A small firm builds delivery drones to order for hospitals and district stores in hill country, where a road trip takes hours. Each customer buys one or two. They need a heavy-lift multirotor cargo drone that takes a standard carton to a field or yard, lands beside untrained people and goes home in a van. One or two people unfold it, load it and change a damaged arm on site without dismantling the hub.

It works outdoors in dust, heat and showers, from rough ground. It carries a dual autopilot, an all-round obstacle sensor and a ground-height sensor that must see past the cargo. One outside control must make all drives dead, and the loss of one battery path must not end the flight.

This is a premium product: reliability and quick repair come before price, but there is no money for large moulds. The maker is a small machining and sheet-metal shop with access to nylon printing. It cannot lay up or cut carbon laminate.

| Need | Target or limit |
|---|---|
| Volume | 50 a year |
| Cargo | 20 kg, in a carton of 330 × 250 × 126 mm |
| Loaded hover | 20 minutes |
| Power in loaded hover | 6.5 kW |
| Battery supply, to suit the field chargers | 45.6 V nominal |
| Mass with batteries, without cargo | 29 kg |
| Width over everything, ready to fly | 3.0 m at most |
| Height on the ground | 850 mm at most |
| Width folded, for the van | 1.5 m at most |
| One drive lost, loaded | Holds height and lands |
| Hard landing, loaded | Twice the weight, shared by the gear |

The designer's answer:

**How many rotors, and how large**

At the brief's limits I lift 29 + 20 = 49 kg, or 481 N. The lost drive decides the count. With six rotors, when one stops the one opposite must nearly idle to keep the craft level, which leaves four, at 120 N each. The 28 inch propeller and motor I have in mind give an estimated 120 N flat out, so nothing is left for control. With eight, the seven that are left can hold height and heading with none above about 85 N. I take eight.

Four arms with stacked pairs would fold smaller, but two rotors that share one disc need up to 1.41 times the induced power. Eight single rotors of 711 mm need 472 W each in theory at 60 N. At two thirds overall efficiency that makes 5.7 kW, inside the 6.5 kW. With 26 inch propellers it would be 6.1 kW, but 6.9 kW at the mass in the check below.

With the motors 1,000 mm from the centre, neighbours stand 765 mm apart and the tips clear by about 45 mm at the closest. The span is 2.71 m.

Large slow rotors yaw weakly, so I lean the motors 5 degrees about their arms, left and right in turn. In hover at 65 N each lean gives 65 × sin 5° × 1 m = 5.7 N m, against about 2.0 N m of propeller drag, and costs 0.4 % of lift.

The motor is a bought outrunner of 140 rpm a volt, driving the propeller directly. At 56 A, where the speed controller is set to limit it, it gives 3.8 N m; it is rated for 2.3 N m. The blades are bought too, and swing on steel sleeves between two aluminium hub plates, so that they fold.

**Arms that are longer than the legs**

Each arm folds 408 mm from the centre. From there to the mount's far edge is 631 mm, while the arm's axis stands 557 mm above the ground, so the arm can't hang straight down. Raising the hub until it could, with the same ground clearance, would put the top near 890 mm and break the height limit. I tilt the hinge by 45 degrees instead: the arm goes down and aside. The hanging motors stay about 85 mm off the ground and the folded craft is about 1.3 m across.

The tilt also puts the pin under the tube and the butt face on top, where thrust presses it shut. Full thrust makes 120 × 0.592 = 71 N m at the fold. Over the 30 mm from pin to upper edge that is 2.4 kN. Half of it on the pin's thinnest shear section, 15 mm² round its tapped hole, is about 80 MPa.

A side latch would be quicker, but leaves play in the joint. I use a threaded collar. Its bore splints both halves and its 30 degree cone wedges the outer one until the play is gone. Six turns free it, and it then slides back on the hub's side, so it can't be lost. A set screw keeps it from turning. If it slackens, it still splints the hinge.

The tubes are bought roll-wrapped carbon, jig-drilled. The stub is 35 × 29 mm: at the clamp's edge it sees 120 × 0.75 = 90 N m, or 40 MPa. The outer tube is 35 × 31 mm.

**A hub of sheet metal**

Each arm brings 94 N m to the middle of its clamp. One 3.8 mm plate, bent over a 200 mm width, would see about 195 MPa before any holes. Two 1.9 mm plates of 6061, 62 mm apart, turn the moment into 1.5 kN in their planes. Split clamps of milled 7075 join them. The clamp bolts are reached through the upper plate: with the lid off, four bolts and one clocking screw free an arm, which pulls out of its own plug. The radio antennas hang under the lower plate, as one on an arm would have a lead to unplug in the bay first.

Plates, wall panels and tray are laser-cut, with clinched threads where a nut can't be reached. Clamps, mounts and hinges are milled or turned. Fairings, plug holders and the tees on legs and skids are sintered nylon, which needs no tools at 50 a year. The lid is vacuum-formed ASA over one cheap tool, and asks for draft and rounded creases. Three toggle latches, unevenly spaced, let it shut only one way round, because it carries the compass.

**Batteries and wiring**

Four 6-cell packs of 25 Ah make two strings of 45.6 V, 2,280 Wh in all and 11 kg. They lie on the upper plate over a service hatch, with an aluminium angle on each side to carry them to the arm clamps. Each string has 250 A plugs and a solid-state switch, so one can bear the hover, at about 140 A, for half the time. The red switch in the wall has a separate contact for each string: pressed, it cuts both; a broken lead drops only one.

Two copper rings feed the arms, each through a 70 A fuse. The leads run inside the tube and past the hinge. Folding stretches their path by 13.5 mm × 1.83 rad = 25 mm, which four loose turns in the outer tube supply. The speed controller sits under its motor, on an aluminium cover that takes its heat.

The dual autopilot, 123 g with its plate, stands on four silicone dampers of 0.8 N/mm. They ring at 26 Hz, just under half the rotors' 53 Hz, so the autopilot's shake must be measured.

**Gear and cargo**

Four carbon legs splay to skids 636 mm apart, with foam pads. A pillar over each leg is bolted through both plates, so both resist the leg's moment. Two 7075 rails of 3.42 × 16 mm cross between the legs and carry the tray on tubes. A 20 kg carton puts 50 N on a rail at each inner bearer, 186 mm from the leg: 9.3 N m, or 64 MPa. The height sensor hangs under the tray, with nothing below it.

**Building it**

The lower plate gets its posts, leg brackets, clamp halves, rings and electronics first, then the upper deck goes on as a unit. Arms are built and wired on the bench and pushed in from outside. Walls, side frames, rack, propellers, packs and lid follow. Each controller's motor plugs lie behind its cover, and its supply plugs in the end of the arm's tube.

**The check**

- Cargo: the carton fits its tray of 346 × 280 mm, and at twice the weight the rails see 128 MPa, where 7075-T6 yields near 500 MPa; met on paper. The bearers' nylon ends are to be load-tested.
- Mass: missed. My parts add up to about 33 kg. Aluminium plates, milled joints and a second set of battery plugs and switches are the price of this shop and of the doubled supply. No cheap change sheds 4 kg: will the buyer take 33 kg?
- Hover power: not shown in sea-level air at 15 °C, missed in warm hills. At 53 kg each rotor gives 65 N and needs 531 W in theory; the same efficiency makes 8 × 531 × 1.5 = 6.4 kW. That is inside by under 2 % on a guessed efficiency, so the power is to be measured, and the motor's heat with it. At 1,000 m and 30 °C the air has 84 % of that density, which makes 6.4 / √0.84 = 7.0 kW. Will the buyer take that there?
- Hover time: missed. 2,280 Wh / 6.4 kW is 21.4 minutes to empty packs, with no reserve. The autopilot must land on a reserve, so will the buyer take a shorter hover, about 17 minutes with a fifth kept back, or 16 at the 7.0 kW of warm hills?
- Supply: met, 45.6 V.
- Span: met, 2.71 m of 3.0 m. Height: met, 728 mm of 850 mm, over the antenna. Folded: met, about 1.3 m of 1.5 m.
- One drive lost: to hold the heading, each direction of rotation must still lift half of the 520 N. The three rotors left in one direction share 260 N as 92, 76 and 92 N, within 120 N, but only 4 N under what the speed controllers allow for longer than 10 seconds. The torque, about 2.9 N m, is above the motor's rating, so it is a landing and not a journey. To be tested, as is how long the motor bears it.
- Hard landing: not shown yet. 260 N a leg makes 42 N m at the tube's top, or 127 MPa if the rails help nothing. The joints are to be tested, above all the two bolts at the leg's top, 13 mm apart, which take about 3.5 kN each.
- Dead drives: missed for anyone outside the blades. The circuit lets the red switch cut both strings, which is to be tested, but the switch lies inside the ring of blades. A radio stop that works only on the ground must open both battery switches too. How it knows that the craft has landed, and how no single fault opens both switches in the air, has to be worked out; the model below doesn't have it.
- Battery path: provided for in the circuit; to be tested.
- Arm change: met for all eight arms, with the lid off. Dust, heat and showers: to be tested, with the packs' temperature measured under the shut lid. Rough ground: the rack stands about 130 mm clear; landings on stones and slopes are still to be tried. So are unfolding and loading by one or two people.
- Volume: 50 a year suits these processes, with one forming tool for the lid; shop hours and price are not costed.

Other weak spots remain. The legs and antennas stand in the obstacle sensor's view. The autopilot has still to be set to turn the craft by 45 degrees before it touches down, which is more than the 31 degrees or so that a leg and the antenna beside it span, so that nobody stands unseen. The arm plug is rated for 45 A, so each speed controller is set to fall back from 56 A to 45 A after 10 unbroken seconds above 45 A. A lost drive asks for 92 N, or 92 / 120 × 56 = 43 A, so the time doesn't run and control can still draw 56 A in short bursts. Once fallen back, a drive gives 45 / 56 × 120 = 96 N, which leaves only 4 N for control; this is to be tested with a drive lost. An arm let fall on its stop calls for a look at its pin and fork.

The radio stop, the turn before touchdown, the tests and the buyer's word on mass, hover power and hover time hold up the release.

design.py (build123d, millimetres) builds the pieces and their assembly, and ends with product, the parts list, where each made piece names the folder of its shop programs. Its other words: bodies: what moves as one, the first standing still; joins: how the copies of a body hold; joints: a tree, each at 0 in the pose drawn; stops: copies that meet at the end of a range; followers: pushed along until they touch; cables: drawn only; order: each copy with the way it comes from, and how far; show: about six seconds of the product at work; bends: pressed aside as the other moves; carries: the load of its use; yearly: how many are made in a year; spec: the ratings, loads, sizes and flows of such a product; drives: what moves each axis; tools: tool points with their payload; balances: it walks, flies, swims or balances. Part 1 of 4:

FILE: design.py
"""Heavy-lift cargo octocopter: eight canted rotors on folding arms, a faceted hub, skid gear and a parcel rack."""
import functools
import math

from build123d import *


def sin(degrees):
    return math.sin(math.radians(degrees))


def cos(degrees):
    return math.cos(math.radians(degrees))


def tan(degrees):
    return math.tan(math.radians(degrees))


def polar(r, angle):
    return r * cos(angle), r * sin(angle)


# ---------------------------------------------------------------- sizes
# Layout
ARMS = 8
ARM_STEP = 360 / ARMS
ARM_ANGLES = [ARM_STEP * k for k in range(ARMS)]
ARM_Z = 557
MOTOR_R = 1000
FOLD_R = 408
CANT = 5  # the motors lean about their arms, left and right in turn, to add yaw torque; the holes in the arm's tube set it
PROP_TURNS = [94, 103, 79, 84, 95, 87, 85, 92]
LEAD_IN = 0.5
BOND_GAP, PRINT_GAP = 0.2, 0.4  # on the diameter: turned and printed seats
CLINCH_HOLE, CLINCH_D, CLINCH_H, CLINCH_SHANK, STANDOFF_L = 4.2, 6.3, 1.5, 0.9, 8  # M3 self-clinching nuts and standoffs, for sheet of 80 HRB at most
CLEAR = {2.5: 2.9, 3: 3.4, 4: 4.5, 5: 5.5}  # clearance holes
PITCH = {3: 0.5, 4: 0.7, 5: 0.8, 6: 1}
PILOT_HOLE = 2.3  # in nylon, for a 2.9 tapping screw

# Roll-wrapped carbon tube: outside, bore
ARM_TUBE, LEG_TUBE, BRACE_TUBE, RACK_TUBE = (35, 31), (22, 20), (20, 18), (16, 14)
STUB_TUBE = (ARM_TUBE[0], 29)  # thicker, as it bears the arm's largest moment; stub and arm are of standard fibre, mostly in axial plies, 110 GPa
DOWEL_D, DOWEL_L, DOWEL_EDGE, DOWEL_HOLE, DOWEL_IN = 3, 6, 0.3, 3.1, 15  # ISO 2338 pins hold the bonded ends of the arm's and the leg's tubes, so far in

# Hub: an octagon whose corners are cut off for the arms
FACE_R, CORNER_R = 254, 263
BAY_H = 62
PLATE_T, PANEL_T = 1.9, 1.21
FLOOR_Z, CEILING_Z = ARM_Z - BAY_H / 2, ARM_Z + BAY_H / 2
BELLY_Z, DECK_Z = FLOOR_Z - PLATE_T, CEILING_Z + PLATE_T
FACE_ANGLES = [ARM_STEP * (k + 0.5) for k in range(ARMS)]
LATCH_ANGLES = [FACE_ANGLES[k] for k in (5, 0, 2)]  # unevenly spaced, so that the lid and its compass latch one way round only
SWITCH_ANGLE = FACE_ANGLES[6]
PLAIN_ANGLES = [a for a in FACE_ANGLES if a not in (*LATCH_ANGLES, SWITCH_ANGLE)]
PANEL_L, DECK_OUT = 146, 3  # the deck reaches over the wall, to lie under the lid's rim all round
POST_W, POST_Y, POST_HOLE_Z, POST_TAP = 9.525, 48, 14, 10
POST_R = FACE_R - PANEL_T - POST_W / 2
VENT_L, VENT_W, VENT_R = 36, 6, 234
HATCH_W, HATCH_L, WINDOW_CORNER = 148, 352, 10  # under the batteries, to reach the board and the bus rings
BEAM_FOOT, BEAM_H, BEAM_T, BEAM_L, BEAM_SCREW_YS = 9.525, 25.4, 1.6, 376, (18, 54, 138, 180)  # an angle on each side of the hatch carries the packs to the root clamps

# Root clamp: a cap and a saddle, whose side walls carry the arm's moment from plate to plate
ROOT_R, ROOT_L, ROOT_LAND = 220, 60, 10
ROOT_W, ROOT_EAR, ROOT_BOLT_Y, KEY_HOLE = 56, 8, 23.5, 7.5  # the bolts and the stub's clocking screw go in through the upper plate, so that an arm is drawn out with the plate on
ROOT_FEET_W, ROOT_FOOT_Y, ROOT_TAP, ROOT_RELIEF = 37, 12.75, 10, 4
ROOT_WINDOW, ROOT_WINDOW_CORNER, ROOT_ARCH_W, ROOT_ARCH_Z = (ROOT_L - 2 * ROOT_LAND, 32), 8.2, 16.5, 21.5
ROOT_BOLTS, ROOT_FEET = ([(end * (ROOT_L - ROOT_LAND) / 2, side * y) for end in (-1, 1) for side in (-1, 1)] for y in (ROOT_BOLT_Y, ROOT_FOOT_Y))
CLAMP_GAP = 0.4  # between the halves of a split clamp
STUB_R = 182
ROOT_CLOCK_X = (ROOT_LAND - ROOT_L) / 2
STUB_CLOCK_X = ROOT_R + ROOT_CLOCK_X - STUB_R

# Arm plug: it sits in the stub's end and finds its socket as the arm is pushed home
ARM_PLUG, ARM_PLUG_KEY, ARM_PLUG_L, ARM_PLUG_PIN_Y, ARM_PLUG_SIGNAL_Z = (22, 11), 2.5, 22, 5.5, 3  # XT90 (2+2)
ARM_SOCKET_L, ARM_SOCKET_NOSE, ARM_SOCKET_STEP, ARM_SOCKET_PLAY = 12, 10, 1.4, 0.2
HOLDER_LIP, HOLDER_FLOOR, HOLDER_L, HOLDER_WALL = 2, 8, 18, 2
STAND_W, STAND_T, STAND_FOOT, STAND_FOOT_H, STAND_WALL, STAND_ARCH, STAND_SCREW = 30, 3.5, 13, 12.5, 2, 7, (4, 10)
MATING_R = STUB_R - HOLDER_LIP

# Fairing: radius, width, corner radius
FAIRING_ROWS = [(CORNER_R, 57, 2), (282, 47.5, 8), (302, 40.5, 16), (320, 38, 18.5)]
FAIRING_WALL, FAIRING_FRAME, FAIRING_PLAY = 1.6, 12, 0.3
FAIRING_RING_D = 41  # a band that stands just over the socket, to stop the collar

# Fold joint: x runs outward from the butt face, and z toward the pin. The collar is a sleeve nut on the socket's thread. Screwed outward, its bore splints the noses of both halves,
# and the cone in its mouth wedges on the head's cone, against the pin, until no play is left. Unscrewed, it slides back on the socket and frees the hinge
FOLD_ROLL = -135  # the pin lies under the tube and the butt face on top, where thrust shuts it; the arm folds down and aside, as it is longer than the legs
SLEEVE_D, GUIDE_D = 38, 38.4  # the head's sleeve, and the socket's, on which the collar slides back
SLEEVE_BORE = ARM_TUBE[0] + BOND_GAP
COLLAR_BORE, COLLAR_PLAY = 42.5, 0.1
NOSE_D = COLLAR_BORE - COLLAR_PLAY
CABLE_BORE, CABLE_EDGE, LIGHT_BORE, LIGHT_X, FUNNEL_ANGLE = 16, 1, 30, 15, 59
SOCKET_X, SOCKET_SEAT_X, HEAD_X, HEAD_SEAT_X = -78, -40, 74, 21
SOCKET_DOWEL_X, HEAD_DOWEL_X = SOCKET_SEAT_X - DOWEL_IN, HEAD_SEAT_X + DOWEL_IN
GROOVE_X, GROOVE_W, GROOVE_D, ORING_CORD = 15, 2, 40, 1.5  # a greased O-ring on the head, which seals and brakes the collar in its last three turns
CONE_X, CONE_ANGLE, CONE_LAND = 20, 30, 0.7  # the seat: too steep to stick, and a funnel for the head's nose; 8 N m on the collar press it with 1.1 kN
THREAD_D, THREAD_PITCH, THREAD_XS, THREAD_CHAMFER = 42, 1.5, (-22, -13), 1  # M42 x 1.5 on the socket; thread and cone take molybdenum paste
THREAD_CORE, RELIEF_L, NECK_D, RELIEF_D = 40.4, 3, 39.7, 42.4  # the reliefs in socket and collar leave it two turns to take up wear
PIN_Z, PIN_HOLE, TONGUE_HOLE = 13.5, 6.03, 6.1  # the collar takes up their play
PIN_D, PIN_L, PIN_HEAD_D, PIN_HEAD_T, PIN_TAP = 5.97, 20, 8.5, 1.5, 12  # a sleeve nut as long as the fork is wide: its screw seats on its end, and leaves the tongue free
LUG_R, FORK_W, FORK_PLAY, TONGUE_EDGE, CHEEKS_W = 6, 12, 0.2, 0.8, 20
TONGUE_W = FORK_W - FORK_PLAY
SET_BACK, NOTCH_Z, NOTCH_CORNER, CHEEK_X, CHEEK_CORNER = 11, 5.5, 2, -5, 4  # room for the lugs to turn, and for the pin's heads
FOLD_ANGLE = 105
STOP_Z, STOP_X = 6.5, 5  # from the pin: the flat on the tongue that lands on the fork's floor
COLLAR_D, COLLAR_X, COLLAR_END_X, COLLAR_EDGE = 50, -33, 23, 1
FLANGE_BORE, FLANGE_X = GUIDE_D + COLLAR_PLAY, THREAD_XS[0] - RELIEF_L
FLUTES, FLUTE_D, FLUTE_DEPTH, FLUTE_L = 16, 11.113, 1.1, 41
COLLAR_TRAVEL = COLLAR_X - SOCKET_X + FAIRING_PLAY  # back to the fairing's ring
LOCK_X, LOCK_D, LOCK_L = -29, 4, 6  # a set screw rides in the collar's flange, and keeps the tight collar from turning
LOCK_GROOVE_XS, LOCK_GROOVE_D = (-31, -24), 37.8  # it bears in a groove, where its mark is out of the collar's way and it can follow the collar's wear

# Motor mount: on the rotor's axis, at the height of the tube's
MOUNT_D, MOUNT_TOP, MOUNT_BOTTOM, MOUNT_DECK = 78, 8, -13.5, 4
TUBE_END_X, SADDLE_X, SADDLE_END_X, CAP_X = -44, -41.5, -83, -45
SADDLE_D, SADDLE_W, SADDLE_EAR = 41, 51, 8
CAP_D, CAP_EAR, CAP_SEAT, SCALLOP_W = 42, 6, 5, 6.5
CLOCK_X, CLOCK_SEAT = (SADDLE_END_X + CAP_X) / 2, 20.7  # a screw through the cap into the tube holds the cant, and keeps the mount on
CAP_SCREWS = [(x, y) for x in (-75, -53) for y in (-21.3, 21.3)]
POCKET_D, POCKET_CORNER, BOSS_D, COVER_TAP = 72, 4.2, 9, 6
COVER_SCREWS = [polar(34.5, a) for a in (0, 120, 240)]
COVER_T = 1.52
COVER_DRAINS, COVER_DRAIN_D, SADDLE_DRAIN_D = [polar(33, a) for a in (-90, -35, 35, 90)], 3, 6.5  # the saddle's lies under the tube's spare clocking hole
SINK_D, SINK_DEEPER = 8.96, 0.1  # ISO 10642 M4: the motor's screws are sunk, to leave the room over the controller free
BUNG_D, BUNG_T, BUNG_BORE = ARM_TUBE[1] + 2, 6, 10  # closed-cell foam, squeezed into the tube's end
WIRE_HOLE_D, WIRE_HOLE_Z, PHASE_HOLE_D, PHASE_R = 12.5, -6, 16, 23
BUSH_L, BUSH_WALL, BUSH_GRIP, BUSH_RIM = 8.5, 1, 0.4, 1
ESC_SIZE, ESC_X = (56, 34, 11), -1
ESC_TOP = MOUNT_BOTTOM + ESC_SIZE[2]
BULLET_D, BULLET_L, THROTTLE_PLUG_D = 5.6, 24, 5  # 4 mm bullet plugs, mated and sleeved; one by one they pass the bushes
PHASE_PLUG_SPOTS = [(-10, y) for y in (-3.5, -9.5, -15.5)]  # on the controller
TAIL_PLUG_X, TAIL_PLUG_R = -140, 5  # the controller's supply and throttle leads are plugged in the tube, behind the bung

# Outrunner motor 6814: z = 0 on its mounting face
MOTOR_D, BASE_D, BASE_H, BASE_FLOOR, MOTOR_H = 77, 76, 9, 4, 33
MOTOR_SCREWS = [(x, y) for x in (-12.5, 12.5) for y in (-12.5, 12.5)]  # M4 on a 25 mm square
MOTOR_TAP = 7
TOWER_D, TOWER_H, SHAFT_D, BEARING_D, BEARING_W = 26, 27, 8, 19, 6  # 698 bearings
STATOR_D, STATOR_Z, STACK, TEETH, POLES = 68, 13, 14, 24, 28
MAGNET_BORE, BELL_BORE, BELL_TOP = 68.8, 73.4, 2.5
SEAT_D, SEAT_Z, PILOT_D, PILOT_H, PROP_SCREW_Y, PROP_TAP = 22, 37, 6, 3, 7, 9

# Folding propeller, 28 x 9.2 inch
PIVOT_R, HUB_END_R, HUB_MID_R = 24, 11, 14
HUB_T, HUB_BLOCK_L, HUB_TOP_T, BLADE_T = 5.2, 25, 3.42, 7
SPINDLE_D, SPINDLE_BORE, SPINDLE_EDGE, BLADE_BORE = 7.93, 5.2, 0.2, 8  # the sleeve that a blade swings on
WASHER, WASHER_T, SHIM, SHIM_T = (16, 8.4), 1.6, (14, 8), 0.2  # nylon over the blade and steel under it
DISC, DISC_T, DISC_FREE, DISC_FITTED = (16, 8.2), 0.4, 0.9, 0.6  # DIN 2093 C 16, which presses with 140 N
BLADE_Z = HUB_T + DISC_FITTED + SHIM_T + BLADE_T / 2
HUB_BLOCK_H = DISC_FITTED + SHIM_T + BLADE_T + WASHER_T
PILOT_BORE = PILOT_D + 0.03
BLADE_SWING = 92
BLADE_CAMBER, BLADE_NOSE_CAMBER = 0.045, 0.35  # the section's arch as a share of its chord, and the part of that just behind the leading edge
# radius, leading edge, trailing edge, pitch angle, thickness
BLADE_ROWS = [(36, 10, -10, 0, 6.6), (47, 10.5, -12, 7, 6.4), (60, 11, -27, 16, 6), (76, 12, -42, 19, 5.5), (98, 12, -42.5, 18, 5.1), (131, 12, -38.5, 15, 4.5),
              (180, 11, -32.5, 11.5, 3.6), (235, 10, -26, 9, 2.9), (289, 8.5, -20, 7.5, 2.2), (333, 7, -15.5, 6.5, 1.7), (355, 2, -13, 6, 1.2)]

# Lid
LID_R, LID_Z, CREASE_Z, LID_TOP_Z = 256, 592.5, 637, 682
LID_DRAFT, LID_SLOPE, LID_T, LID_ROUND = 3, 48, 2.27, 7  # the wall is what a 3 mm sheet thins to
SEAL_OUT, SEAL_IN, SEAL_TOP_Z = 3.5, 2, 598
SEAL_SQUEEZE = 1  # of the 3.6 of sponge under the rim
GUIDE_FOOT_D, GUIDE_TIP_D, GUIDE_H, GUIDE_PLAY, GUIDE_Y = 16, 4, 20, 0.5, 62  # cones on the deck lead the lid to its seat
GUIDE_R = FACE_R - SEAL_IN - GUIDE_PLAY - GUIDE_FOOT_D / 2
MAST_FOOT_D, MAST_FOOT_T, MAST_D, MAST_NECK_Z, MAST_HEAD_D, MAST_HEAD_Z, MAST_H = 60, 3, 14, 22, 25, 29, 37
MAST_STUD_D, MAST_STUD_L, MAST_PITCH, MAST_BORE = 12, 10, 1, 6
MAST_RELIEF_D, MAST_RELIEF_L, MAST_HOLE = 10.4, 4, 12.5
PEG_D, PEG_L, PEG_HOLE, PEG_X = 3, 1.8, 3.2, 9.5  # pegs clock the compass on the mast, and the mast on the lid
MAST_RING_D, MAST_RING_CORD, MAST_GROOVE_W, MAST_GROOVE_H = 26, 2, 2.7, 1.55  # O-ring under the foot
PUCK_D, PUCK_H = 56, 9

# Toggle latch 60 x 20 with its catch plate
LATCH_Z = 583.5
LATCH_L, LATCH_W, LATCH_T, LATCH_REACH, LATCH_WIRE = 60, 20, 1, 22, 2.5
LATCH_PIVOT_Z, LATCH_BAIL_Z, LATCH_RISE, LATCH_THROW, LATCH_PIN, LATCH_TAIL = 7, 5, 5.5, 6, 3, 33
LATCH_HOLES, LATCH_TAP = (-12, -28), 4
CATCH_L, CATCH_HOOK = 12.4, 10
CATCH_STUD_X, CATCH_STUD_Y, CATCH_STUD_L = 8, 5.5, 8
CATCH_Z = LATCH_Z + LATCH_REACH - LATCH_WIRE - (FACE_R + LATCH_BAIL_Z + LATCH_T - LID_R) * tan(LID_DRAFT)
BACKER_SCREW_X, BACKER_SCREW_Y = 23, 6.5  # two painted heads over the catch hold a plate inside the skirt, which spreads its pull
BACKER_W, BACKER_END = 30, 4.5

# Landing gear: s runs up the leg from the skid's axis
LEG_X, SKID_Y, SPLAY = 184, 318, 21
PAD_D, PAD_L, PAD_X, PAD_ROUND = 76, 120, 208, 7
PAD_BORE = LEG_TUBE[0] - 1  # it grips the skid
SKID_Z = PAD_D / 2
SKID_L = 2 * (PAD_X + PAD_L)
SKID_CAP_D, SKID_CAP_T, SKID_CAP_L = 38, 2, 16
FOOT_RING_D, FOOT_RING_L, FOOT_STEM_D, FOOT_STEM_L, FOOT_SCREW_S, FOOT_SEAT, COUNTERBORE = 27, 26, 23.6, 48, 36, 10, 6.6
SPIGOT_D, SPIGOT_L, SPIGOT_PLAY, SPIGOT_TAP = 15, 26, 0.3, 7
BRACE_RING_D, BRACE_RING_L, BRACE_STEM_D, BRACE_STEM_L, BRACE_SCREW_ZS, BRACE_SEAT = 27, 24, 21.6, 48, (19, 38), 10
BRACE_PLUG, BRACE_PLAY, BRACE_SLIT, BRACE_SLIT_L = 28, 0.1, 1, 45
PLUG_WALL, NUT_POCKET, NUT_SUNK = 3.5, 5.9, 4.5
BRACE_S, RACK_S, CLAMP_S = 181, 130, 18
FERRULE_S, FERRULE_D, FERRULE_L, FERRULE_PLUG, FERRULE_BORE, FERRULE_DEPTH = 451, 24, 54, 35, 15, 50
FERRULE_FLAT_Z, FERRULE_FLAT_W, FERRULE_HOLES, LEG_BOLT_HOLE = 23, 12, (33, 46), 4.2
FERRULE_GROOVE_Z, FERRULE_GROOVE_W, FERRULE_GROOVE_D = 11, 2.5, 22
LEG_TOP_S = (BELLY_Z - SKID_Z) / cos(SPLAY)
LEG_TOP_Y = SKID_Y - LEG_TOP_S * sin(SPLAY)
BRACKET_W, BRACKET_SLOT, BRACKET_WEB, BRACKET_Y, BRACKET_NOSE, BRACKET_TAP = 28, 12.1, 9, (-15, 13), 8.5, 11
BRACKET_SCREW_X, BRACKET_SCREW_YS = 10, (-9.5, 7.5)
BRACKET_SCREWS = [(side * BRACKET_SCREW_X, y) for side in (-1, 1) for y in BRACKET_SCREW_YS]
LEG_PILLAR = (POST_W, 28.575)  # over each bracket, bolted through, so that both plates take the leg's moment
BRACKET_BOLTS = [(-down * sin(SPLAY), -down * cos(SPLAY)) for down in (LEG_TOP_S - FERRULE_S - z for z in FERRULE_HOLES)]

# Rack: two flat rails, whose open ends are bolted on pairs of thin leg clamps, and four bearers hooked between them
LEG_CLAMP_T, LEG_CLAMP_D, LEG_CLAMP_H, LEG_CLAMP_Y, LEG_CLAMP_POST = 4.76, 26, 13.5, 14.5, 5.5
RAIL_T, RAIL_H, RAIL_Z = 3.42, 16, 147
RAIL_X = LEG_X - LEG_CLAMP_H - RAIL_T  # its inner face
HANGER_Y, HANGER_Z = SKID_Y - RACK_S * sin(SPLAY), SKID_Z + RACK_S * cos(SPLAY)  # on the leg's axis, between its clamps
HANGER_EYE, HANGER_BAR, HANGER_CORNER, HANGER_GUSSET = 3.5, 5.5, 6, 22  # the open frame at each end of a rail
BEARER_YS, BEARER_Z, BEARER_SEAT = (-168, -85, 85, 168), 150, RACK_TUBE[0] / 2
BEARER_PLUG, RAIL_SCREW_PILOT = 22, 13.5
TEE_W, TEE_H, TEE_T, TEE_STEM_L = 8, 30, 4, 10  # at the ends of the outer bearers
BLOCK_W, BLOCK_L, BLOCK_LIP, BLOCK_SCREW_Z = 14, 26, 5, 19  # at the ends of the inner ones, under the tray
TRAY_L, TRAY_W, TRAY_T, TRAY_CORNER = 346, 280, 1.52, 4
TRAY_Z = BEARER_Z + BEARER_SEAT
TRAY_STANDOFF_L = 6  # self-clinching, flush with the top
TRAY_WINDOW_XS, TRAY_WINDOW_L, TRAY_WINDOW_ROWS = (-129, -43, 43, 129), 56, ((-108, 22), (-42, 54), (42, 54), (108, 22))
PARCEL, CARD_T = (330, 250, 126), 3
PARCEL_Z = TRAY_Z + TRAY_T
STRAP_W, STRAP_T, STRAP_X = 20, 1.2, 88
STRAP_SLOT_L, STRAP_SLOT_W = 25, 3

# Batteries
PACK, PACK_PAD_T, PACK_STRAP_X, STRING_Y = (207, 91, 64), 2, 90, 96  # two strings of two packs
PACK_YS = [string + pack for string in (-STRING_Y, STRING_Y) for pack in (-PACK[1] / 2, PACK[1] / 2)]
PACK_Z = DECK_Z + PACK_PAD_T
PACK_STRAP_SPOTS = [(x, y) for y in (-STRING_Y, STRING_Y) for x in (-PACK_STRAP_X, PACK_STRAP_X)]
PACK_PAD = (28, 180)
PACK_PAD_SPOTS = [(side * (PACK[0] - PACK_PAD[0]) / 2, y) for y in (-STRING_Y, STRING_Y) for side in (-1, 1)]
PACK_STOP, PACK_STOP_PLAY, PACK_STOP_SCREW = (11, 60, 18), 0.5, (1.5, 20)  # on the beams, at both ends of each pair; they keep the packs 3 mm off the metal
PACK_STOP_X = (PACK[0] + PACK_STOP[0]) / 2 + PACK_STOP_PLAY
BEAM_X = PACK_STOP_X + (PACK_STOP[0] + PRINT_GAP) / 2 + BEAM_T
BEAM_SCREW_X = PACK_STOP_X + PACK_STOP_SCREW[0]
SOCKET_SPOTS = [(150, y) for y in (-80, -30, 30, 80)]
PLUG_BODY, PLUG_FLANGE, PLUG_DROP, PLUG_RISE, PLUG_SCREW_X, PLUG_PIN_Y = (20, 42), (41, 46, 3), 30, 18, 16.5, 11
CUTOUT_SPOTS = [(200, -55), (200, 55)]  # a fused battery switch in each string
CUTOUT_BODY, CUTOUT_FLANGE, CUTOUT_RISE, CUTOUT_SCREW_X = (30, 46), (51, 50, 3), 14, 21.5
OUTLET_Z = DECK_Z - 22  # where the leads leave the sockets and switches

# Bus rings: inner and outer radius, height over the floor
BUS_T, BUS_PLUS, BUS_MINUS = 4.76, (58, 70, 17), (32, 44, 29)
BUS_FEEDS = {BUS_PLUS: [FACE_ANGLES[k] for k in (7, 0)], BUS_MINUS: [FACE_ANGLES[k] for k in (6, 1)]}
BUS_PILLARS = {BUS_PLUS: [FACE_ANGLES[k] for k in (1, 4, 6)], BUS_MINUS: [FACE_ANGLES[2], 195, FACE_ANGLES[7]]}
BUS_BOARD = {BUS_PLUS: (236, 248, 304), BUS_MINUS: (210, 240, 255)}  # a pair of leads for each of the power board's rails
CARRIER_T, CARRIER_HUB_D, CARRIER_HUB_T, PILLAR_D, PILOT_DEPTH = 2, 48, 3, 9, 12
FUSE_PITCH, FUSE_TAB, FUSE_TAB_T, FUSE_BODY = 30, (11, 5.3), 0.8, (16, 12, 8)  # MIDI bolt-down fuse, ISO 8820-5 SF30
RAIL_FUSE_PITCH, RAIL_FUSE_BODY = 46, (6.3, 32)  # cartridge fuse with bolt-down tags
FUSE_POST_D, FUSE_POST_H = 15, BUS_PLUS[2] + BUS_T
FUSE_POSTS = [*((a, FUSE_PITCH) for a in ARM_ANGLES), *((a, RAIL_FUSE_PITCH) for a in BUS_BOARD[BUS_PLUS])]  # angle, distance from the plus ring
POST_INSERT_AF, POST_INSERT_L, POST_INSERT_PROUD = 9.525, 12, 4  # a brass hexagon stands clear of the nylon, so that the terminal's screw clamps metal only
# Crimp lugs: hole, palm, its thickness, barrel, length
FEED_LUG, ARM_LUG, BOARD_LUG, FUSE_LUG = (6.4, 14, 3, 10, 32), (5.3, 10, 1.2, 6, 20), (4.3, 8, 0.8, 3.2, 16), (5.3, 10, 0.8, 3.2, 16)
FEED_WASHER, TERMINAL_WASHER, WAVE_T = (12, 6.4), (10, 5.3), 0.5  # DIN 137 M6 and M5, drawn flat as they are tightened
SENSOR_SPOTS = [(122, side * (SOCKET_SPOTS[-1][1] + PLUG_PIN_Y)) for side in (-1, 1)]  # under the deck
SENSOR_SIZE, SENSOR_BORE = (12, 26, 31), 12

# Avionics
BOARD_SIZE, BOARD_T, BOARD_Y, BOARD_CORNER = (170, 64), 1.6, -143, 3
BOARD_HOLES = [(x, y) for x in (-80, 19, 80) for y in (-27, 27)]  # the middle pair lies beside the arm's leads
BOARD_HOLE_D, BOARD_PLUG_H = 3.2, 7
BOARD_PLUGS = {"supply A": (-73, 12), "supply B": (-73, -12), "supply C": (76, 12), "5V A": (20, 13), "5V B": (20, -11), "sensor 1": (31, 26), "sensor 2": (31, 17), "autopilot": (46, 26),
               "computer": (46, 17), "obstacle radar": (61, 26), "terrain radar": (61, 17)}
COMPUTER_SIZE, COMPUTER_Y = (100, 64, 20), 142
RADIO_SIZE, RADIO_SPOTS = (56, 36, 14), [(-135, -48), (-135, 48)]
PILOT_X, PILOT_SIZE, PILOT_PLATE, PILOT_PLATE_CORNER = -154, (44, 80, 22), (64, 112), 8
DAMPER_SPOTS = [(x, y) for x in (-22, 22) for y in (-48, 48)]
DAMPER_H, DAMPER_D, DAMPER_NECK, DAMPER_LIP, DAMPER_LIP_T, DAMPER_WALL = 12, 13, 7, 9, 1.5, 0.8  # four of 0.8 N/mm under 123 g ring at 26 Hz, just under half the rotors' 53 Hz
GROMMET_SPOT, GROMMET_HOLE, GROMMET_BORE, GROMMET_D, GROMMET_LIP = (-146, -84), 25, 20, 28, 1.5
LID_PLUG_SIZE, LID_PLUG_SPOT = (12, 36, 10), (PILOT_X, 90)
RADOME_D, RADOME_H, RADOME_ROUND, RADOME_WALL, RADOME_EAR_T, RADOME_EAR_W = 164, 46, 32, 1.6, 3, 12
RADOME_SCREW_R, RADOME_ANGLES = 93, FACE_ANGLES[::2]
RADAR_D, RADAR_H, RADAR_WAY = 96, 34, 12
RADAR_SCREWS = [polar(18, a) for a in (90, 210, 330)]
ALTIMETER_SIZE, ALTIMETER_SPOT, ALTIMETER_SCREW_Y, ALTIMETER_EAR_T = (44, 55, 16), (0, 0), 32, 3  # under the tray, with nothing in its beam
ALTIMETER_Z, ALTIMETER_WAY = PARCEL_Z - TRAY_STANDOFF_L, (LEG_X, 104)  # its lead leaves the hub beside a leg
SWITCH_D, SWITCH_CAP_D, SWITCH_CAP_H, SWITCH_L = 22, 40, 5, 28  # 22.3 mm panel hole of IEC 60947-5-1
SWITCH_HOLE = 22.3
ANTENNA_SPOTS, ANTENNA_LEANS = [(-118, -174), (211, -120), (118, 174), (-211, 120)], (12, 28)  # the second pair is the first, turned half round
ANTENNA_STUD, ANTENNA_PITCH, ANTENNA_STUD_L, ANTENNA_HOLE, KNUCKLE_Z, KNUCKLE_D = 6, 0.75, 5, 6.4, 9, 8
PADDLE = (22, 8, 94)

BOTTOM = (Align.CENTER, Align.CENTER, Align.MIN)
TOP = (Align.CENTER, Align.CENTER, Align.MAX)


# ---------------------------------------------------------------- shared sketches
def hub_outline(inset, z=0):
    """The hub's plan, so far inside the wall's outer face."""
    with BuildSketch(Plane.XY.offset(z)) as plan:
        RegularPolygon(FACE_R - inset, ARMS, major_radius=False)
        RegularPolygon(CORNER_R - inset, ARMS, major_radius=False, rotation=ARM_STEP / 2, mode=Mode.INTERSECT)
    return plan.sketch


def along_x(points):
    """Half section of a piece turned about x, from (x, diameter)."""
    with BuildSketch() as section:
        Polygon(*[(x, d / 2) for x, d in points], align=None)
    return section.sketch


def along_z(points):
    """Half section of a piece turned about z, from (z, diameter)."""
    with BuildSketch(Plane.XZ) as section:
        Polygon(*[(d / 2, z) for z, d in points], align=None)
    return section.sketch


def around(angles, spots):
    """The spots, repeated at each of the angles about the centre."""
    return [(x * cos(a) - y * sin(a), x * sin(a) + y * cos(a)) for a in angles for x, y in spots]


def shifted(origin, spots):
    return [(origin[0] + x, origin[1] + y) for x, y in spots]


ROOT_BOLT_SPOTS, ROOT_FOOT_SPOTS = (around(ARM_ANGLES, shifted((ROOT_R, 0), spots)) for spots in (ROOT_BOLTS, ROOT_FEET))
POST_SPOTS = around(FACE_ANGLES, [(POST_R, side * POST_Y) for side in (-1, 1)])
ROOT_CLOCK_SPOTS = around(ARM_ANGLES, [(ROOT_R + ROOT_CLOCK_X, 0)])
STAND_SCREWS = [(STAND_SCREW[0], side * STAND_SCREW[1]) for side in (-1, 1)]
STAND_SCREW_SPOTS = around(ARM_ANGLES, shifted((MATING_R, 0), STAND_SCREWS))
BEAM_SCREWS = [(side * BEAM_SCREW_X, end * y) for side in (-1, 1) for end in (-1, 1) for y in BEAM_SCREW_YS]
LEG_SCREW_SPOTS, PILLAR_BOLT_SPOTS = (around((0, 180), [(side * (LEG_X + x), y - LEG_TOP_Y) for side in (-1, 1) for y in BRACKET_SCREW_YS]) for x in (-BRACKET_SCREW_X, BRACKET_SCREW_X))
PILLAR_SPOTS = around((0, 180), [(side * (LEG_X + BRACKET_SCREW_X), sum(BRACKET_SCREW_YS) / 2 - LEG_TOP_Y) for side in (-1, 1)])
GUIDE_SPOTS = [*around(FACE_ANGLES[::2], [(GUIDE_R, -GUIDE_Y)]), *around(FACE_ANGLES[1::2], [(GUIDE_R, GUIDE_Y)])]
PACK_STOP_SCREWS = around((0, 180), [(BEAM_SCREW_X, y + side * PACK_STOP_SCREW[1]) for y in (-STRING_Y, STRING_Y) for side in (-1, 1)])
RADOME_SCREWS = [polar(RADOME_SCREW_R, a) for a in RADOME_ANGLES]
BOARD_SCREWS = shifted((0, BOARD_Y), BOARD_HOLES)
ALTIMETER_SCREWS = shifted(ALTIMETER_SPOT, [(0, -ALTIMETER_SCREW_Y), (0, ALTIMETER_SCREW_Y)])
DECK_SCREWS = [(x + side * apart, y) for spots, apart in ((SOCKET_SPOTS, PLUG_SCREW_X), (CUTOUT_SPOTS, CUTOUT_SCREW_X)) for x, y in spots for side in (-1, 1)]
DECK_NUTS = DECK_SCREWS + BEAM_SCREWS
TRAY_SCREWS = [(side * (RAIL_X - BLOCK_SCREW_Z), y) for y in BEARER_YS[1:3] for side in (-1, 1)]
TRAY_STANDOFFS = ALTIMETER_SCREWS + TRAY_SCREWS


# ---------------------------------------------------------------- hub
def hub_plate(inset):
    """What both plates share: the outline, and the holes for root clamps, leg pillars and posts."""
    with BuildSketch() as plate:
        add(hub_outline(inset))
        with Locations(*ROOT_FOOT_SPOTS, *PILLAR_BOLT_SPOTS):
            Circle(CLEAR[4] / 2, mode=Mode.SUBTRACT)
        with Locations(*POST_SPOTS):
            Circle(CLEAR[3] / 2, mode=Mode.SUBTRACT)
    return plate.sketch


def make_lower_plate():
    with BuildPart() as plate:
        with BuildSketch():
            add(hub_plate(PANEL_T))
            with PolarLocations(VENT_R, ARMS, FACE_ANGLES[0]):
                SlotOverall(VENT_L, VENT_W, rotation=90, mode=Mode.SUBTRACT)
            for spots, d in ((LEG_SCREW_SPOTS, CLEAR[4]), (RADAR_SCREWS + STAND_SCREW_SPOTS, CLEAR[3]), (RADOME_SCREWS + BOARD_SCREWS, CLINCH_HOLE),
                             (ANTENNA_SPOTS, ANTENNA_HOLE), ([(0, 0)], RADAR_WAY), ([ALTIMETER_WAY], WIRE_HOLE_D)):
                with Locations(*spots):
                    Circle(d / 2, mode=Mode.SUBTRACT)
        extrude(amount=PLATE_T)
    return plate.part


def make_upper_plate():
    with BuildPart() as plate:
        with BuildSketch():
            add(hub_plate(-DECK_OUT))
            RectangleRounded(HATCH_W, HATCH_L, WINDOW_CORNER, mode=Mode.SUBTRACT)
            with GridLocations(2 * PACK_STRAP_X, 2 * (STRING_Y + PACK[1]) + STRAP_SLOT_W, 2, 2):
                SlotOverall(STRAP_SLOT_L, STRAP_SLOT_W, mode=Mode.SUBTRACT)
            with GridLocations(2 * PACK_STRAP_X, 0, 2, 1):  # for two straps, and for a key to the fuse's screw below
                RectangleRounded(STRAP_SLOT_L, 2 * (STRING_Y - PACK[1]), STRAP_SLOT_W / 2, mode=Mode.SUBTRACT)
            for spots, (long, wide) in ((SOCKET_SPOTS, PLUG_BODY), (CUTOUT_SPOTS, CUTOUT_BODY)):
                with Locations(*spots):
                    RectangleRounded(long + 0.6, wide + 0.6, 2, mode=Mode.SUBTRACT)
            for spots, d in ((DECK_NUTS, CLINCH_HOLE), (ROOT_BOLT_SPOTS + ROOT_CLOCK_SPOTS, KEY_HOLE), (GUIDE_SPOTS + PACK_STOP_SCREWS, CLEAR[3]),
                             (shifted((PILOT_X, 0), DAMPER_SPOTS), DAMPER_NECK), ([GROMMET_SPOT], GROMMET_HOLE)):
                with Locations(*spots):
                    Circle(d / 2, mode=Mode.SUBTRACT)
        extrude(amount=PLATE_T)
    return plate.part


BEAM_HOLES = [(BEAM_X + x, y) for x, y in BEAM_SCREWS + PACK_STOP_SCREWS if x < 0]


def make_deck_beam():
    """Along y, with its heel on the origin and its foot toward the packs."""
    with BuildPart() as beam:
        with BuildSketch(Plane.XZ):
            Rectangle(BEAM_FOOT, BEAM_T, align=Align.MIN)
            Rectangle(BEAM_T, BEAM_H, align=Align.MIN)
        extrude(amount=BEAM_L / 2, both=True)
        with Locations(*[(x, y, BEAM_T) for x, y in BEAM_HOLES]):
            Hole(CLEAR[3] / 2)
    return beam.part


def panel_blank():
    with BuildSketch() as blank:
        with Locations((0, -PLATE_T / 2)):
            RectangleRounded(PANEL_L, CEILING_Z - BELLY_Z, 1)
        with GridLocations(2 * POST_Y, 2 * POST_HOLE_Z, 2, 2):
            Circle(CLEAR[3] / 2, mode=Mode.SUBTRACT)
    return blank.sketch


def make_wall_panel():
    with BuildPart() as panel:
        extrude(panel_blank(), amount=PANEL_T)
    return panel.part


def make_latch_panel():
    with BuildPart() as panel:
        extrude(panel_blank(), amount=PANEL_T)
        with Locations(*[(0, LATCH_Z - ARM_Z + x, PANEL_T) for x in LATCH_HOLES]):
            Hole(CLEAR[3] / 2)
    return panel.part


def make_switch_panel():
    with BuildPart() as panel:
        extrude(panel_blank(), amount=PANEL_T)
        with Locations((0, 0, PANEL_T)):
            Hole(SWITCH_HOLE / 2)
    return panel.part


def make_post():
    with BuildPart() as post:
        Box(POST_W, POST_W, BAY_H)
        with Locations(Location((0, 0, BAY_H / 2)), Location((0, 0, -BAY_H / 2), (180, 0, 0))):
            Hole(3 / 2, POST_TAP)
        with Locations((0, 0, -POST_HOLE_Z), (0, 0, POST_HOLE_Z)):
            Cylinder(3 / 2, POST_W, rotation=(0, 90, 0), mode=Mode.SUBTRACT)
    return post.part


def make_leg_pillar():
    with BuildPart() as pillar:
        Box(*LEG_PILLAR, BAY_H)
        with Locations((0, 0, BAY_H / 2)), GridLocations(0, BRACKET_SCREW_YS[1] - BRACKET_SCREW_YS[0], 1, 2):
            Hole(CLEAR[4] / 2)
    return pillar.part


def root_clamp(ear_hole):
    """One half, with ears for four bolts and four tapped feet for a plate; x runs along the tube, z away from the split."""
    with BuildPart() as clamp:
        with Locations((0, 0, CLAMP_GAP / 2)):
            Box(ROOT_L, ROOT_W, ROOT_EAR - CLAMP_GAP / 2, align=BOTTOM)
            Box(ROOT_L, ROOT_FEET_W, (BAY_H - CLAMP_GAP) / 2, align=BOTTOM)
        Cylinder(ARM_TUBE[0] / 2, ROOT_L, rotation=(0, 90, 0), mode=Mode.SUBTRACT)
        with BuildSketch():
            RectangleRounded(*ROOT_WINDOW, ROOT_WINDOW_CORNER)
        extrude(amount=BAY_H / 2, mode=Mode.SUBTRACT)
        with Locations((0, 0, BAY_H / 2)):  # an arch, which in the cap seats the stub's clocking screw, and room for the heads of the leg brackets' screws
            Box(ROOT_L, ROOT_ARCH_W, BAY_H / 2 - ROOT_ARCH_Z, align=TOP, mode=Mode.SUBTRACT)
            Box(ROOT_WINDOW[0], ROOT_W, ROOT_RELIEF, align=TOP, mode=Mode.SUBTRACT)
        with Locations(*[(x, y, ROOT_EAR) for x, y in ROOT_BOLTS]):
            Hole(ear_hole / 2)
        with Locations(*[(x, y, BAY_H / 2) for x, y in ROOT_FEET]):
            Cylinder(4 / 2, ROOT_TAP, align=TOP, mode=Mode.SUBTRACT)
    return clamp.part


def make_root_cap():
    with BuildPart() as cap:
        add(root_clamp(CLEAR[4]))
        with Locations((ROOT_CLOCK_X, 0, ROOT_ARCH_Z)):
            Hole(3 / 2)
    return cap.part


def make_root_saddle():
    return root_clamp(4)


def plug_section(grown, x):
    """The arm plug's outline, so much larger all round; two cut corners key it."""
    with BuildSketch(Plane.YZ.offset(x)) as section:
        Rectangle(*(size + 2 * grown for size in ARM_PLUG))
        chamfer(section.vertices().group_by(Axis.X)[0], ARM_PLUG_KEY + grown * (2 - math.sqrt(2)))
    return section.sketch


def make_arm_plug():
    """x = 0 on its mouth."""
    with BuildPart() as plug:
        extrude(plug_section(0, 0), amount=ARM_PLUG_L)
        extrude(plug_section(ARM_SOCKET_PLAY - ARM_SOCKET_STEP, 0), amount=ARM_SOCKET_NOSE, mode=Mode.SUBTRACT)
    return plug.part


def make_arm_socket():
    """x = 0 on the face that the plug meets."""
    with BuildPart() as socket:
        extrude(plug_section(0, 0), amount=-ARM_SOCKET_L)
        extrude(plug_section(-ARM_SOCKET_STEP, 0), amount=ARM_SOCKET_NOSE)
        chamfer(socket.edges().group_by(Axis.X)[-1], 2 * LEAD_IN)
    return socket.part


def make_plug_holder():
    """Seals the stub, holds the arm's plug, and leads the tube into its clamp; the stub's clocking hole sets it. x = 0 on the tube's end."""
    lip, d = (size - PRINT_GAP for size in STUB_TUBE)
    with BuildPart() as holder:
        revolve(along_x([(-HOLDER_LIP, 0), (-HOLDER_LIP, lip - HOLDER_LIP), (0, lip), (0, d), (HOLDER_L - LEAD_IN, d), (HOLDER_L, d - 2 * LEAD_IN), (HOLDER_L, d - 2 * HOLDER_WALL),
                         (HOLDER_FLOOR, d - 2 * HOLDER_WALL), (HOLDER_FLOOR, 0)]), Axis.X)
        extrude(plug_section(PRINT_GAP / 2, -HOLDER_LIP), amount=HOLDER_L, mode=Mode.SUBTRACT)
        with Locations((STUB_CLOCK_X, 0, 0)):
            Cylinder(CLEAR[3] / 2, d, align=BOTTOM, mode=Mode.SUBTRACT)
    return holder.part


def make_socket_stand():
    """Holds the arm's socket on the tube's axis; the socket is bonded in with an arm plugged on. The arch lightens it. x = 0 on the mating face."""
    back = -ARM_SOCKET_L - STAND_WALL
    with BuildPart() as stand:
        with Locations((-LEAD_IN - STAND_T, 0, -BAY_H / 2)):
            Box(STAND_T, STAND_W, (BAY_H + ARM_PLUG[1]) / 2 + 2 * STAND_WALL, align=(Align.MIN, Align.CENTER, Align.MIN))
            Box(STAND_FOOT, STAND_W, STAND_FOOT_H, align=(Align.MIN, Align.CENTER, Align.MIN))
            Box(2 * STAND_FOOT, STAND_ARCH, STAND_FOOT_H - STAND_WALL, align=BOTTOM, mode=Mode.SUBTRACT)
        extrude(plug_section(STAND_WALL, back), amount=-back - LEAD_IN)
        extrude(plug_section(PRINT_GAP / 2, 0), amount=-ARM_SOCKET_L, mode=Mode.SUBTRACT)
        extrude(plug_section(-ARM_SOCKET_STEP + ARM_SOCKET_PLAY, 0), amount=back, mode=Mode.SUBTRACT)
        with Locations(*[(x, y, STAND_FOOT_H - BAY_H / 2) for x, y in STAND_SCREWS]):
            Hole(PILOT_HOLE / 2)
    return stand.part


@functools.cache
def fairing_shell():
    """Square at the hub and round at the tube, with a frame that sits between the plates. x = 0 at the hub's corner."""
    width = FAIRING_ROWS[0][1]
    with BuildPart() as shell:
        for r, wide, corner in FAIRING_ROWS:
            with BuildSketch(Plane.YZ.offset(r - CORNER_R)):
                RectangleRounded(wide, wide, corner)
        loft()
        Box(FAIRING_FRAME, width, BAY_H - FAIRING_PLAY, align=(Align.MAX, Align.CENTER, Align.CENTER))
        for r, wide, corner in FAIRING_ROWS[:3]:
            with BuildSketch(Plane.YZ.offset(r - CORNER_R)):
                RectangleRounded(wide - 2.4 * FAIRING_WALL, wide - 2.4 * FAIRING_WALL, max(corner - FAIRING_WALL, 1))
        loft(mode=Mode.SUBTRACT)
        with BuildSketch(Plane.YZ):
            RectangleRounded(width - 2.4 * FAIRING_WALL, width - 2.4 * FAIRING_WALL, 1)
        extrude(amount=-FAIRING_FRAME, mode=Mode.SUBTRACT)
    return shell.part


def fairing_ring(d):
    start, end = FAIRING_ROWS[-1][0] - CORNER_R - 3, FOLD_R + SOCKET_X - CORNER_R - FAIRING_PLAY
    return along_x([(start, 0), (start, d - 1), (start + LEAD_IN, d), (end, d), (end, 0)])


def make_fairing():
    with BuildPart() as fairing:
        add(fairing_shell())
        revolve(fairing_ring(FAIRING_RING_D), Axis.X)
        Cylinder((ARM_TUBE[0] + FAIRING_PLAY) / 2, FOLD_R, rotation=(0, 90, 0), mode=Mode.SUBTRACT)
    return fairing.part


# ---------------------------------------------------------------- lid
@functools.cache
def lid_body(wall=0.0, past=0.0):
    """The lid's solid form, or the room that lies a wall inside it, which runs on past the rim. z = 0 on the rim."""
    crease = CREASE_Z - LID_Z - wall * tan((LID_SLOPE - LID_DRAFT) / 2) * cos(LID_DRAFT) - wall * sin(LID_DRAFT)
    top = LID_TOP_Z - LID_Z - wall

    def skirt(z):
        return FACE_R - LID_R + wall / cos(LID_DRAFT) + z * tan(LID_DRAFT)

    with BuildPart() as body:
        loft([hub_outline(skirt(-past), -past), hub_outline(skirt(crease), crease), hub_outline(skirt(crease) + (top - crease) * tan(LID_SLOPE), top)], ruled=True)
        fillet(body.edges().filter_by(lambda edge: edge.center().Z > 1), LID_ROUND - wall)
    return body.part


def on_skirt(angle, z):
    """A place on the lid's skirt: x up the skirt, z out of it."""
    return Rot(0, 0, angle) * Location(Plane((LID_R - (z - LID_Z) * tan(LID_DRAFT), 0, z), x_dir=(-sin(LID_DRAFT), 0, cos(LID_DRAFT)), z_dir=(cos(LID_DRAFT), 0, sin(LID_DRAFT))))


CATCH_STUDS = [(CATCH_STUD_X, side * CATCH_STUD_Y) for side in (-1, 1)]
BACKER_SCREWS = [(BACKER_SCREW_X, side * BACKER_SCREW_Y) for side in (-1, 1)]
CATCH_HOLES = [Pos(0, 0, -LID_Z) * on_skirt(a, CATCH_Z) * Pos(x, y) for a in LATCH_ANGLES for x, y in CATCH_STUDS + BACKER_SCREWS]


def make_lid():
    with BuildPart() as lid:
        add(lid_body())
        add(lid_body(LID_T, 1), mode=Mode.SUBTRACT)
        with Locations(*CATCH_HOLES):
            Cylinder(CLEAR[3] / 2, 4 * LID_T, mode=Mode.SUBTRACT)
        with Locations((0, 0, LID_TOP_Z - LID_Z)):
            Hole(MAST_HOLE / 2, 2 * LID_T)
        with Locations((PEG_X, 0, LID_TOP_Z - LID_Z)):
            Hole(PEG_HOLE / 2, 2 * LID_T)
    return lid.part


def make_catch_backer():
    with BuildPart() as backer:
        with BuildSketch():
            with Locations(((CATCH_STUD_X + BACKER_SCREW_X) / 2, 0)):
                RectangleRounded(BACKER_SCREW_X - CATCH_STUD_X + 2 * BACKER_END, BACKER_W, BACKER_END)
            with Locations(*CATCH_STUDS, *BACKER_SCREWS):
                Circle(CLEAR[3] / 2, mode=Mode.SUBTRACT)
        extrude(amount=PANEL_T)
    return backer.part


def make_lid_guide():
    with BuildPart() as guide:
        Cone(GUIDE_FOOT_D / 2, GUIDE_TIP_D / 2, GUIDE_H, align=BOTTOM)
        fillet(guide.edges().sort_by(Axis.Z)[-1], GUIDE_TIP_D / 2)
        Cylinder(PILOT_HOLE / 2, PILOT_DEPTH, align=BOTTOM, mode=Mode.SUBTRACT)
    return guide.part


def make_lid_seal():
    """U-section sponge edge seal, joined to a ring; its bead is drawn free, into the deck that squeezes it. z = 0 on the lid's rim."""
    with BuildPart() as seal:
        extrude(hub_outline(-SEAL_OUT, DECK_Z - LID_Z), amount=SEAL_TOP_Z - DECK_Z)
        chamfer(seal.edges().group_by(Axis.Z)[-1], 0.8)
        extrude(hub_outline(FACE_R - LID_R, DECK_Z - LID_Z) - hub_outline(FACE_R - LID_R + LID_T, DECK_Z - LID_Z), amount=-SEAL_SQUEEZE)
        extrude(hub_outline(SEAL_IN), amount=LID_TOP_Z - LID_Z, both=True, mode=Mode.SUBTRACT)
        add(lid_body() - lid_body(LID_T, 1), mode=Mode.SUBTRACT)
    return seal.part


MAST_STEM = [(0, MAST_FOOT_D), (MAST_FOOT_T / 2, MAST_FOOT_D), (MAST_FOOT_T, MAST_FOOT_D - 10), (MAST_FOOT_T, MAST_D), (MAST_NECK_Z, MAST_D + 2),
             (MAST_HEAD_Z, MAST_HEAD_D - 1), (MAST_H, MAST_HEAD_D)]


def make_antenna_mast():
    stud = [(-MAST_STUD_L, MAST_RELIEF_D), (-MAST_STUD_L + 0.8, MAST_STUD_D), (-MAST_RELIEF_L, MAST_STUD_D), (-MAST_RELIEF_L, MAST_RELIEF_D), (0, MAST_RELIEF_D)]
    with BuildPart() as mast:
        revolve(along_z([(-MAST_STUD_L, MAST_BORE), *stud, *MAST_STEM, (MAST_H, MAST_BORE)]), Axis.Z)
        with BuildSketch():
            Circle(MAST_RING_D / 2 + MAST_GROOVE_W)
            Circle(MAST_RING_D / 2, mode=Mode.SUBTRACT)
        extrude(amount=MAST_GROOVE_H, mode=Mode.SUBTRACT)
        with Locations((PEG_X, 0, 0)):
            Cylinder(PEG_D / 2, PEG_L, align=TOP)
        with Locations((PEG_X, 0, MAST_H)):
            Hole(PEG_HOLE / 2, 2 * PEG_L)
    return mast.part


def make_positioning_antenna():
    with BuildPart() as puck:
        Cylinder(PUCK_D / 2, PUCK_H, align=BOTTOM)
        fillet(puck.edges().filter_by(GeomType.CIRCLE), 3)
        with Locations((PEG_X, 0, 0)):
            Cylinder(PEG_D / 2, PEG_L, align=TOP)
    return puck.part


LATCH_LEVER_W = LATCH_W - 2 * LATCH_WIRE - 2


def make_latch_base():
    wide, ear = LATCH_LEVER_W - 2 * LATCH_T - 0.3, LATCH_RISE - LATCH_T - 0.3
    with BuildPart() as base:
        with Locations(((ear - LATCH_TAIL) / 2, 0, 0)):
            Box(LATCH_TAIL + ear, wide, LATCH_T, align=BOTTOM)
        fillet(base.edges().filter_by(Axis.Z).group_by(Axis.X)[0], wide / 3)
        with BuildSketch(Plane.XZ):  # two ears carry the pivot
            with Locations((0, LATCH_PIVOT_Z)):
                Circle(ear)
            Rectangle(2 * ear, LATCH_PIVOT_Z, align=(Align.CENTER, Align.MIN))
        extrude(amount=wide / 2, both=True)
        with Locations((0, 0, LATCH_T)):
            Box(3 * ear, wide - 2 * LATCH_T, LATCH_L, align=BOTTOM, mode=Mode.SUBTRACT)
        with Locations(*[(x, 0, LATCH_TAP) for x in LATCH_HOLES]):  # tapped collars
            Cylinder(3, LATCH_TAP, align=TOP)
            Hole(3 / 2)
        with Locations(Location((0, 0, LATCH_PIVOT_Z), (90, 0, 0))):
            Cylinder(LATCH_PIN / 2, LATCH_LEVER_W + 1.4)  # the rivet
        with Locations(*[Location((0, side * (LATCH_LEVER_W / 2 + 0.4), LATCH_PIVOT_Z), (90, 0, 0)) for side in (-1, 1)]):
            Cylinder(LATCH_PIN * 0.8, 0.6)
    return base.part


def make_latch_lever():
    top, tail = LATCH_PIVOT_Z + LATCH_RISE, LATCH_REACH - LATCH_L
    with BuildPart() as lever:
        with BuildSketch(Plane.XZ):  # the flanges, deep at the pivots
            with Locations((0, LATCH_PIVOT_Z)):
                Circle(LATCH_RISE)
            with Locations((-LATCH_THROW, LATCH_BAIL_Z)):
                Circle(LATCH_WIRE / 2 + LATCH_T)
            with Locations((0.72 * tail, top - LATCH_T)):
                Circle(LATCH_T)
            make_hull()
        extrude(amount=LATCH_LEVER_W / 2, both=True)
        with Locations((0, 0, top - LATCH_T)):
            Box(2 * LATCH_L, LATCH_LEVER_W - 2 * LATCH_T, LATCH_L, align=TOP, mode=Mode.SUBTRACT)
        with Locations((LATCH_L / 2, 0, top)):
            Box(LATCH_L, LATCH_LEVER_W - 2 * LATCH_T, 4 * LATCH_T, mode=Mode.SUBTRACT)
        with BuildSketch(Plane.XZ):  # the finger tab
            Polygon((0.7 * tail, top - LATCH_T), (0.85 * tail, top - LATCH_T), (tail, top + LATCH_T), (tail, top + 2 * LATCH_T), (0.85 * tail, top), (0.7 * tail, top), align=None)
        extrude(amount=LATCH_LEVER_W / 2, both=True)
        fillet(lever.edges().filter_by(Axis.Z).group_by(Axis.X)[0], LATCH_LEVER_W / 7)
        for x, z, d in ((0, LATCH_PIVOT_Z, LATCH_PIN), (-LATCH_THROW, LATCH_BAIL_Z, LATCH_WIRE)):
            with Locations(Location((x, 0, z), (90, 0, 0))):
                Cylinder(d / 2 + 0.05, LATCH_W, mode=Mode.SUBTRACT)
    return lever.part


def make_latch_bail():
    y, back, front, inner = (LATCH_W - LATCH_WIRE) / 2, -LATCH_THROW - LATCH_WIRE / 2, LATCH_REACH - LATCH_WIRE / 2, LATCH_LEVER_W / 2 - LATCH_T
    with BuildPart() as bail:
        with BuildLine():
            path = FilletPolyline((back, -y, LATCH_BAIL_Z), (front, -y, LATCH_BAIL_Z), (front, y, LATCH_BAIL_Z), (back, y, LATCH_BAIL_Z), radius=1.3 * LATCH_WIRE)
        with BuildSketch(Plane((back, -y, LATCH_BAIL_Z), x_dir=(0, 1, 0), z_dir=(1, 0, 0))):
            Circle(LATCH_WIRE / 2)
        sweep(path=path)
        with Locations(*[Location((-LATCH_THROW, side * (inner + y) / 2, LATCH_BAIL_Z), (90, 0, 0)) for side in (-1, 1)]):  # the ends turn in, through the lever
            Cylinder(LATCH_WIRE / 2 - 0.02, y - inner)
    return bail.part


def make_catch_plate():
    curl = LATCH_BAIL_Z + 0.75 * LATCH_WIRE
    with BuildPart() as plate:
        with Locations((0.2, 0, 0)):
            Box(CATCH_L - 0.2, LATCH_W, LATCH_T, align=(Align.MIN, Align.CENTER, Align.MIN))
        fillet(plate.edges().filter_by(Axis.Z), 1.5 * LATCH_T)
        with BuildSketch(Plane.XZ):  # the hook, bent up from the plate and curled over the bail
            with Locations((LATCH_WIRE, curl)):
                Circle(LATCH_WIRE + LATCH_T)
                Circle(LATCH_WIRE, mode=Mode.SUBTRACT)
                Rectangle(LATCH_W, LATCH_W, align=(Align.MAX, Align.MIN), mode=Mode.INTERSECT)
            Polygon((-LATCH_T, curl), (-LATCH_T, LATCH_T), (0, 0), (2 * LATCH_T, 0), (2 * LATCH_T, LATCH_T), (0, LATCH_T), (0, curl), align=None)
        extrude(amount=CATCH_HOOK / 2, both=True)
        with Locations(*CATCH_STUDS):
            Cylinder(3 / 2, CATCH_STUD_L, align=TOP)
    return plate.part


# ---------------------------------------------------------------- fold joint
def lug_room(end):
    """Seen from the side: all that lies past the butt face toward that end (1 or -1), except the round lug, over which the leads bend."""
    with BuildSketch(Plane.XZ) as room:
        with Locations((end * LUG_R, 0)):
            Rectangle(2 * LUG_R, 2 * COLLAR_D)
        with Locations((0, PIN_Z)):
            Circle(LUG_R, mode=Mode.SUBTRACT)
    return room.sketch


def notches(width, corner, x):
    """Seen from the end: the room on both sides of a lug so wide."""
    with BuildSketch(Plane.YZ.offset(x)) as room:
        with Locations(*[(side * (width + NOSE_D) / 2, NOTCH_Z + NOSE_D / 2) for side in (-1, 1)]):
            RectangleRounded(NOSE_D, NOSE_D, corner)
    return room.sketch


def bore_mouth(end):
    """The chamfer on the lower half of the cable bore, in a butt face that looks toward that end."""
    deep = 2 * CABLE_EDGE
    with BuildPart() as mouth:
        revolve(along_x([(0, 0), (0, CABLE_BORE + deep), (-end * deep, CABLE_BORE - deep), (-end * deep, 0)]), Axis.X, -180)
        with Locations(*[Location((0, side * (CABLE_BORE - deep) / 2, 0), (0, -90 * end, 0)) for side in (-1, 1)]):
            Cone(deep, 0, deep, align=BOTTOM)
    return mouth.part


def funnel_x(d):
    return LIGHT_X + (d - CABLE_BORE) / 2 / tan(FUNNEL_ANGLE)


def lightened(end, mouth_x, seat_x):
    """A tube's seat, and the wide bore that funnels down to the cable bore."""
    return [(mouth_x, SLEEVE_BORE + 0.6), (mouth_x - end * 0.3, SLEEVE_BORE), (seat_x, SLEEVE_BORE), (seat_x, LIGHT_BORE), (end * funnel_x(LIGHT_BORE), LIGHT_BORE), (end * LIGHT_X, CABLE_BORE)]


def dowel_hole(x, d):
    """Through the wall that lies underneath on the aircraft."""
    with BuildPart() as hole:
        with Locations(Location((x, 0, 0), (-FOLD_ROLL, 0, 0))):
            Cylinder(d / 2, COLLAR_D, align=TOP)
    return hole.part


def cone_d(x):
    return COLLAR_BORE + 2 * (x - CONE_X) * tan(CONE_ANGLE)


def groove(ends, d, outside):
    return [(ends[0], outside), (ends[0], d), (ends[1], d), (ends[1], outside)]


SOCKET_INSIDE, HEAD_INSIDE = lightened(-1, SOCKET_X, SOCKET_SEAT_X), lightened(1, HEAD_X, HEAD_SEAT_X)
GROOVE_XS = (GROOVE_X - GROOVE_W / 2, GROOVE_X + GROOVE_W / 2)
NECK_XS, RELIEF_XS = (THREAD_XS[1], THREAD_XS[1] + RELIEF_L), (FLANGE_X, THREAD_XS[0])
SOCKET_SLEEVE = [(SOCKET_X, GUIDE_D - 0.6), (SOCKET_X + 0.3, GUIDE_D)]
SOCKET_THREAD = [(THREAD_XS[0], GUIDE_D), (THREAD_XS[0], THREAD_D - 2 * THREAD_CHAMFER), (THREAD_XS[0] + THREAD_CHAMFER, THREAD_D)]
SOCKET_NOSE = [(NECK_XS[1], THREAD_D), (NECK_XS[1] + LEAD_IN, NOSE_D)]
CONE_END_X = COLLAR_END_X - CONE_LAND
HEAD_SLEEVE = [(HEAD_X, SLEEVE_D - 0.6), (HEAD_X - 0.3, SLEEVE_D), (COLLAR_END_X, SLEEVE_D), (COLLAR_END_X, cone_d(CONE_END_X))]
HEAD_CONE = [(CONE_X - COLLAR_PLAY / 2 / tan(CONE_ANGLE), NOSE_D), (CONE_END_X, cone_d(CONE_END_X))]
COLLAR_OUTSIDE = [(COLLAR_END_X, COLLAR_D - 2 * COLLAR_EDGE), (COLLAR_END_X - COLLAR_EDGE, COLLAR_D), (COLLAR_X + COLLAR_EDGE, COLLAR_D), (COLLAR_X, COLLAR_D - 2 * COLLAR_EDGE)]
COLLAR_MOUTH = [(COLLAR_END_X, cone_d(COLLAR_END_X)), (CONE_X, COLLAR_BORE), (THREAD_XS[1], COLLAR_BORE)]
COLLAR_FLANGE = [(FLANGE_X, FLANGE_BORE + 2 * LEAD_IN), (FLANGE_X - LEAD_IN, FLANGE_BORE)]
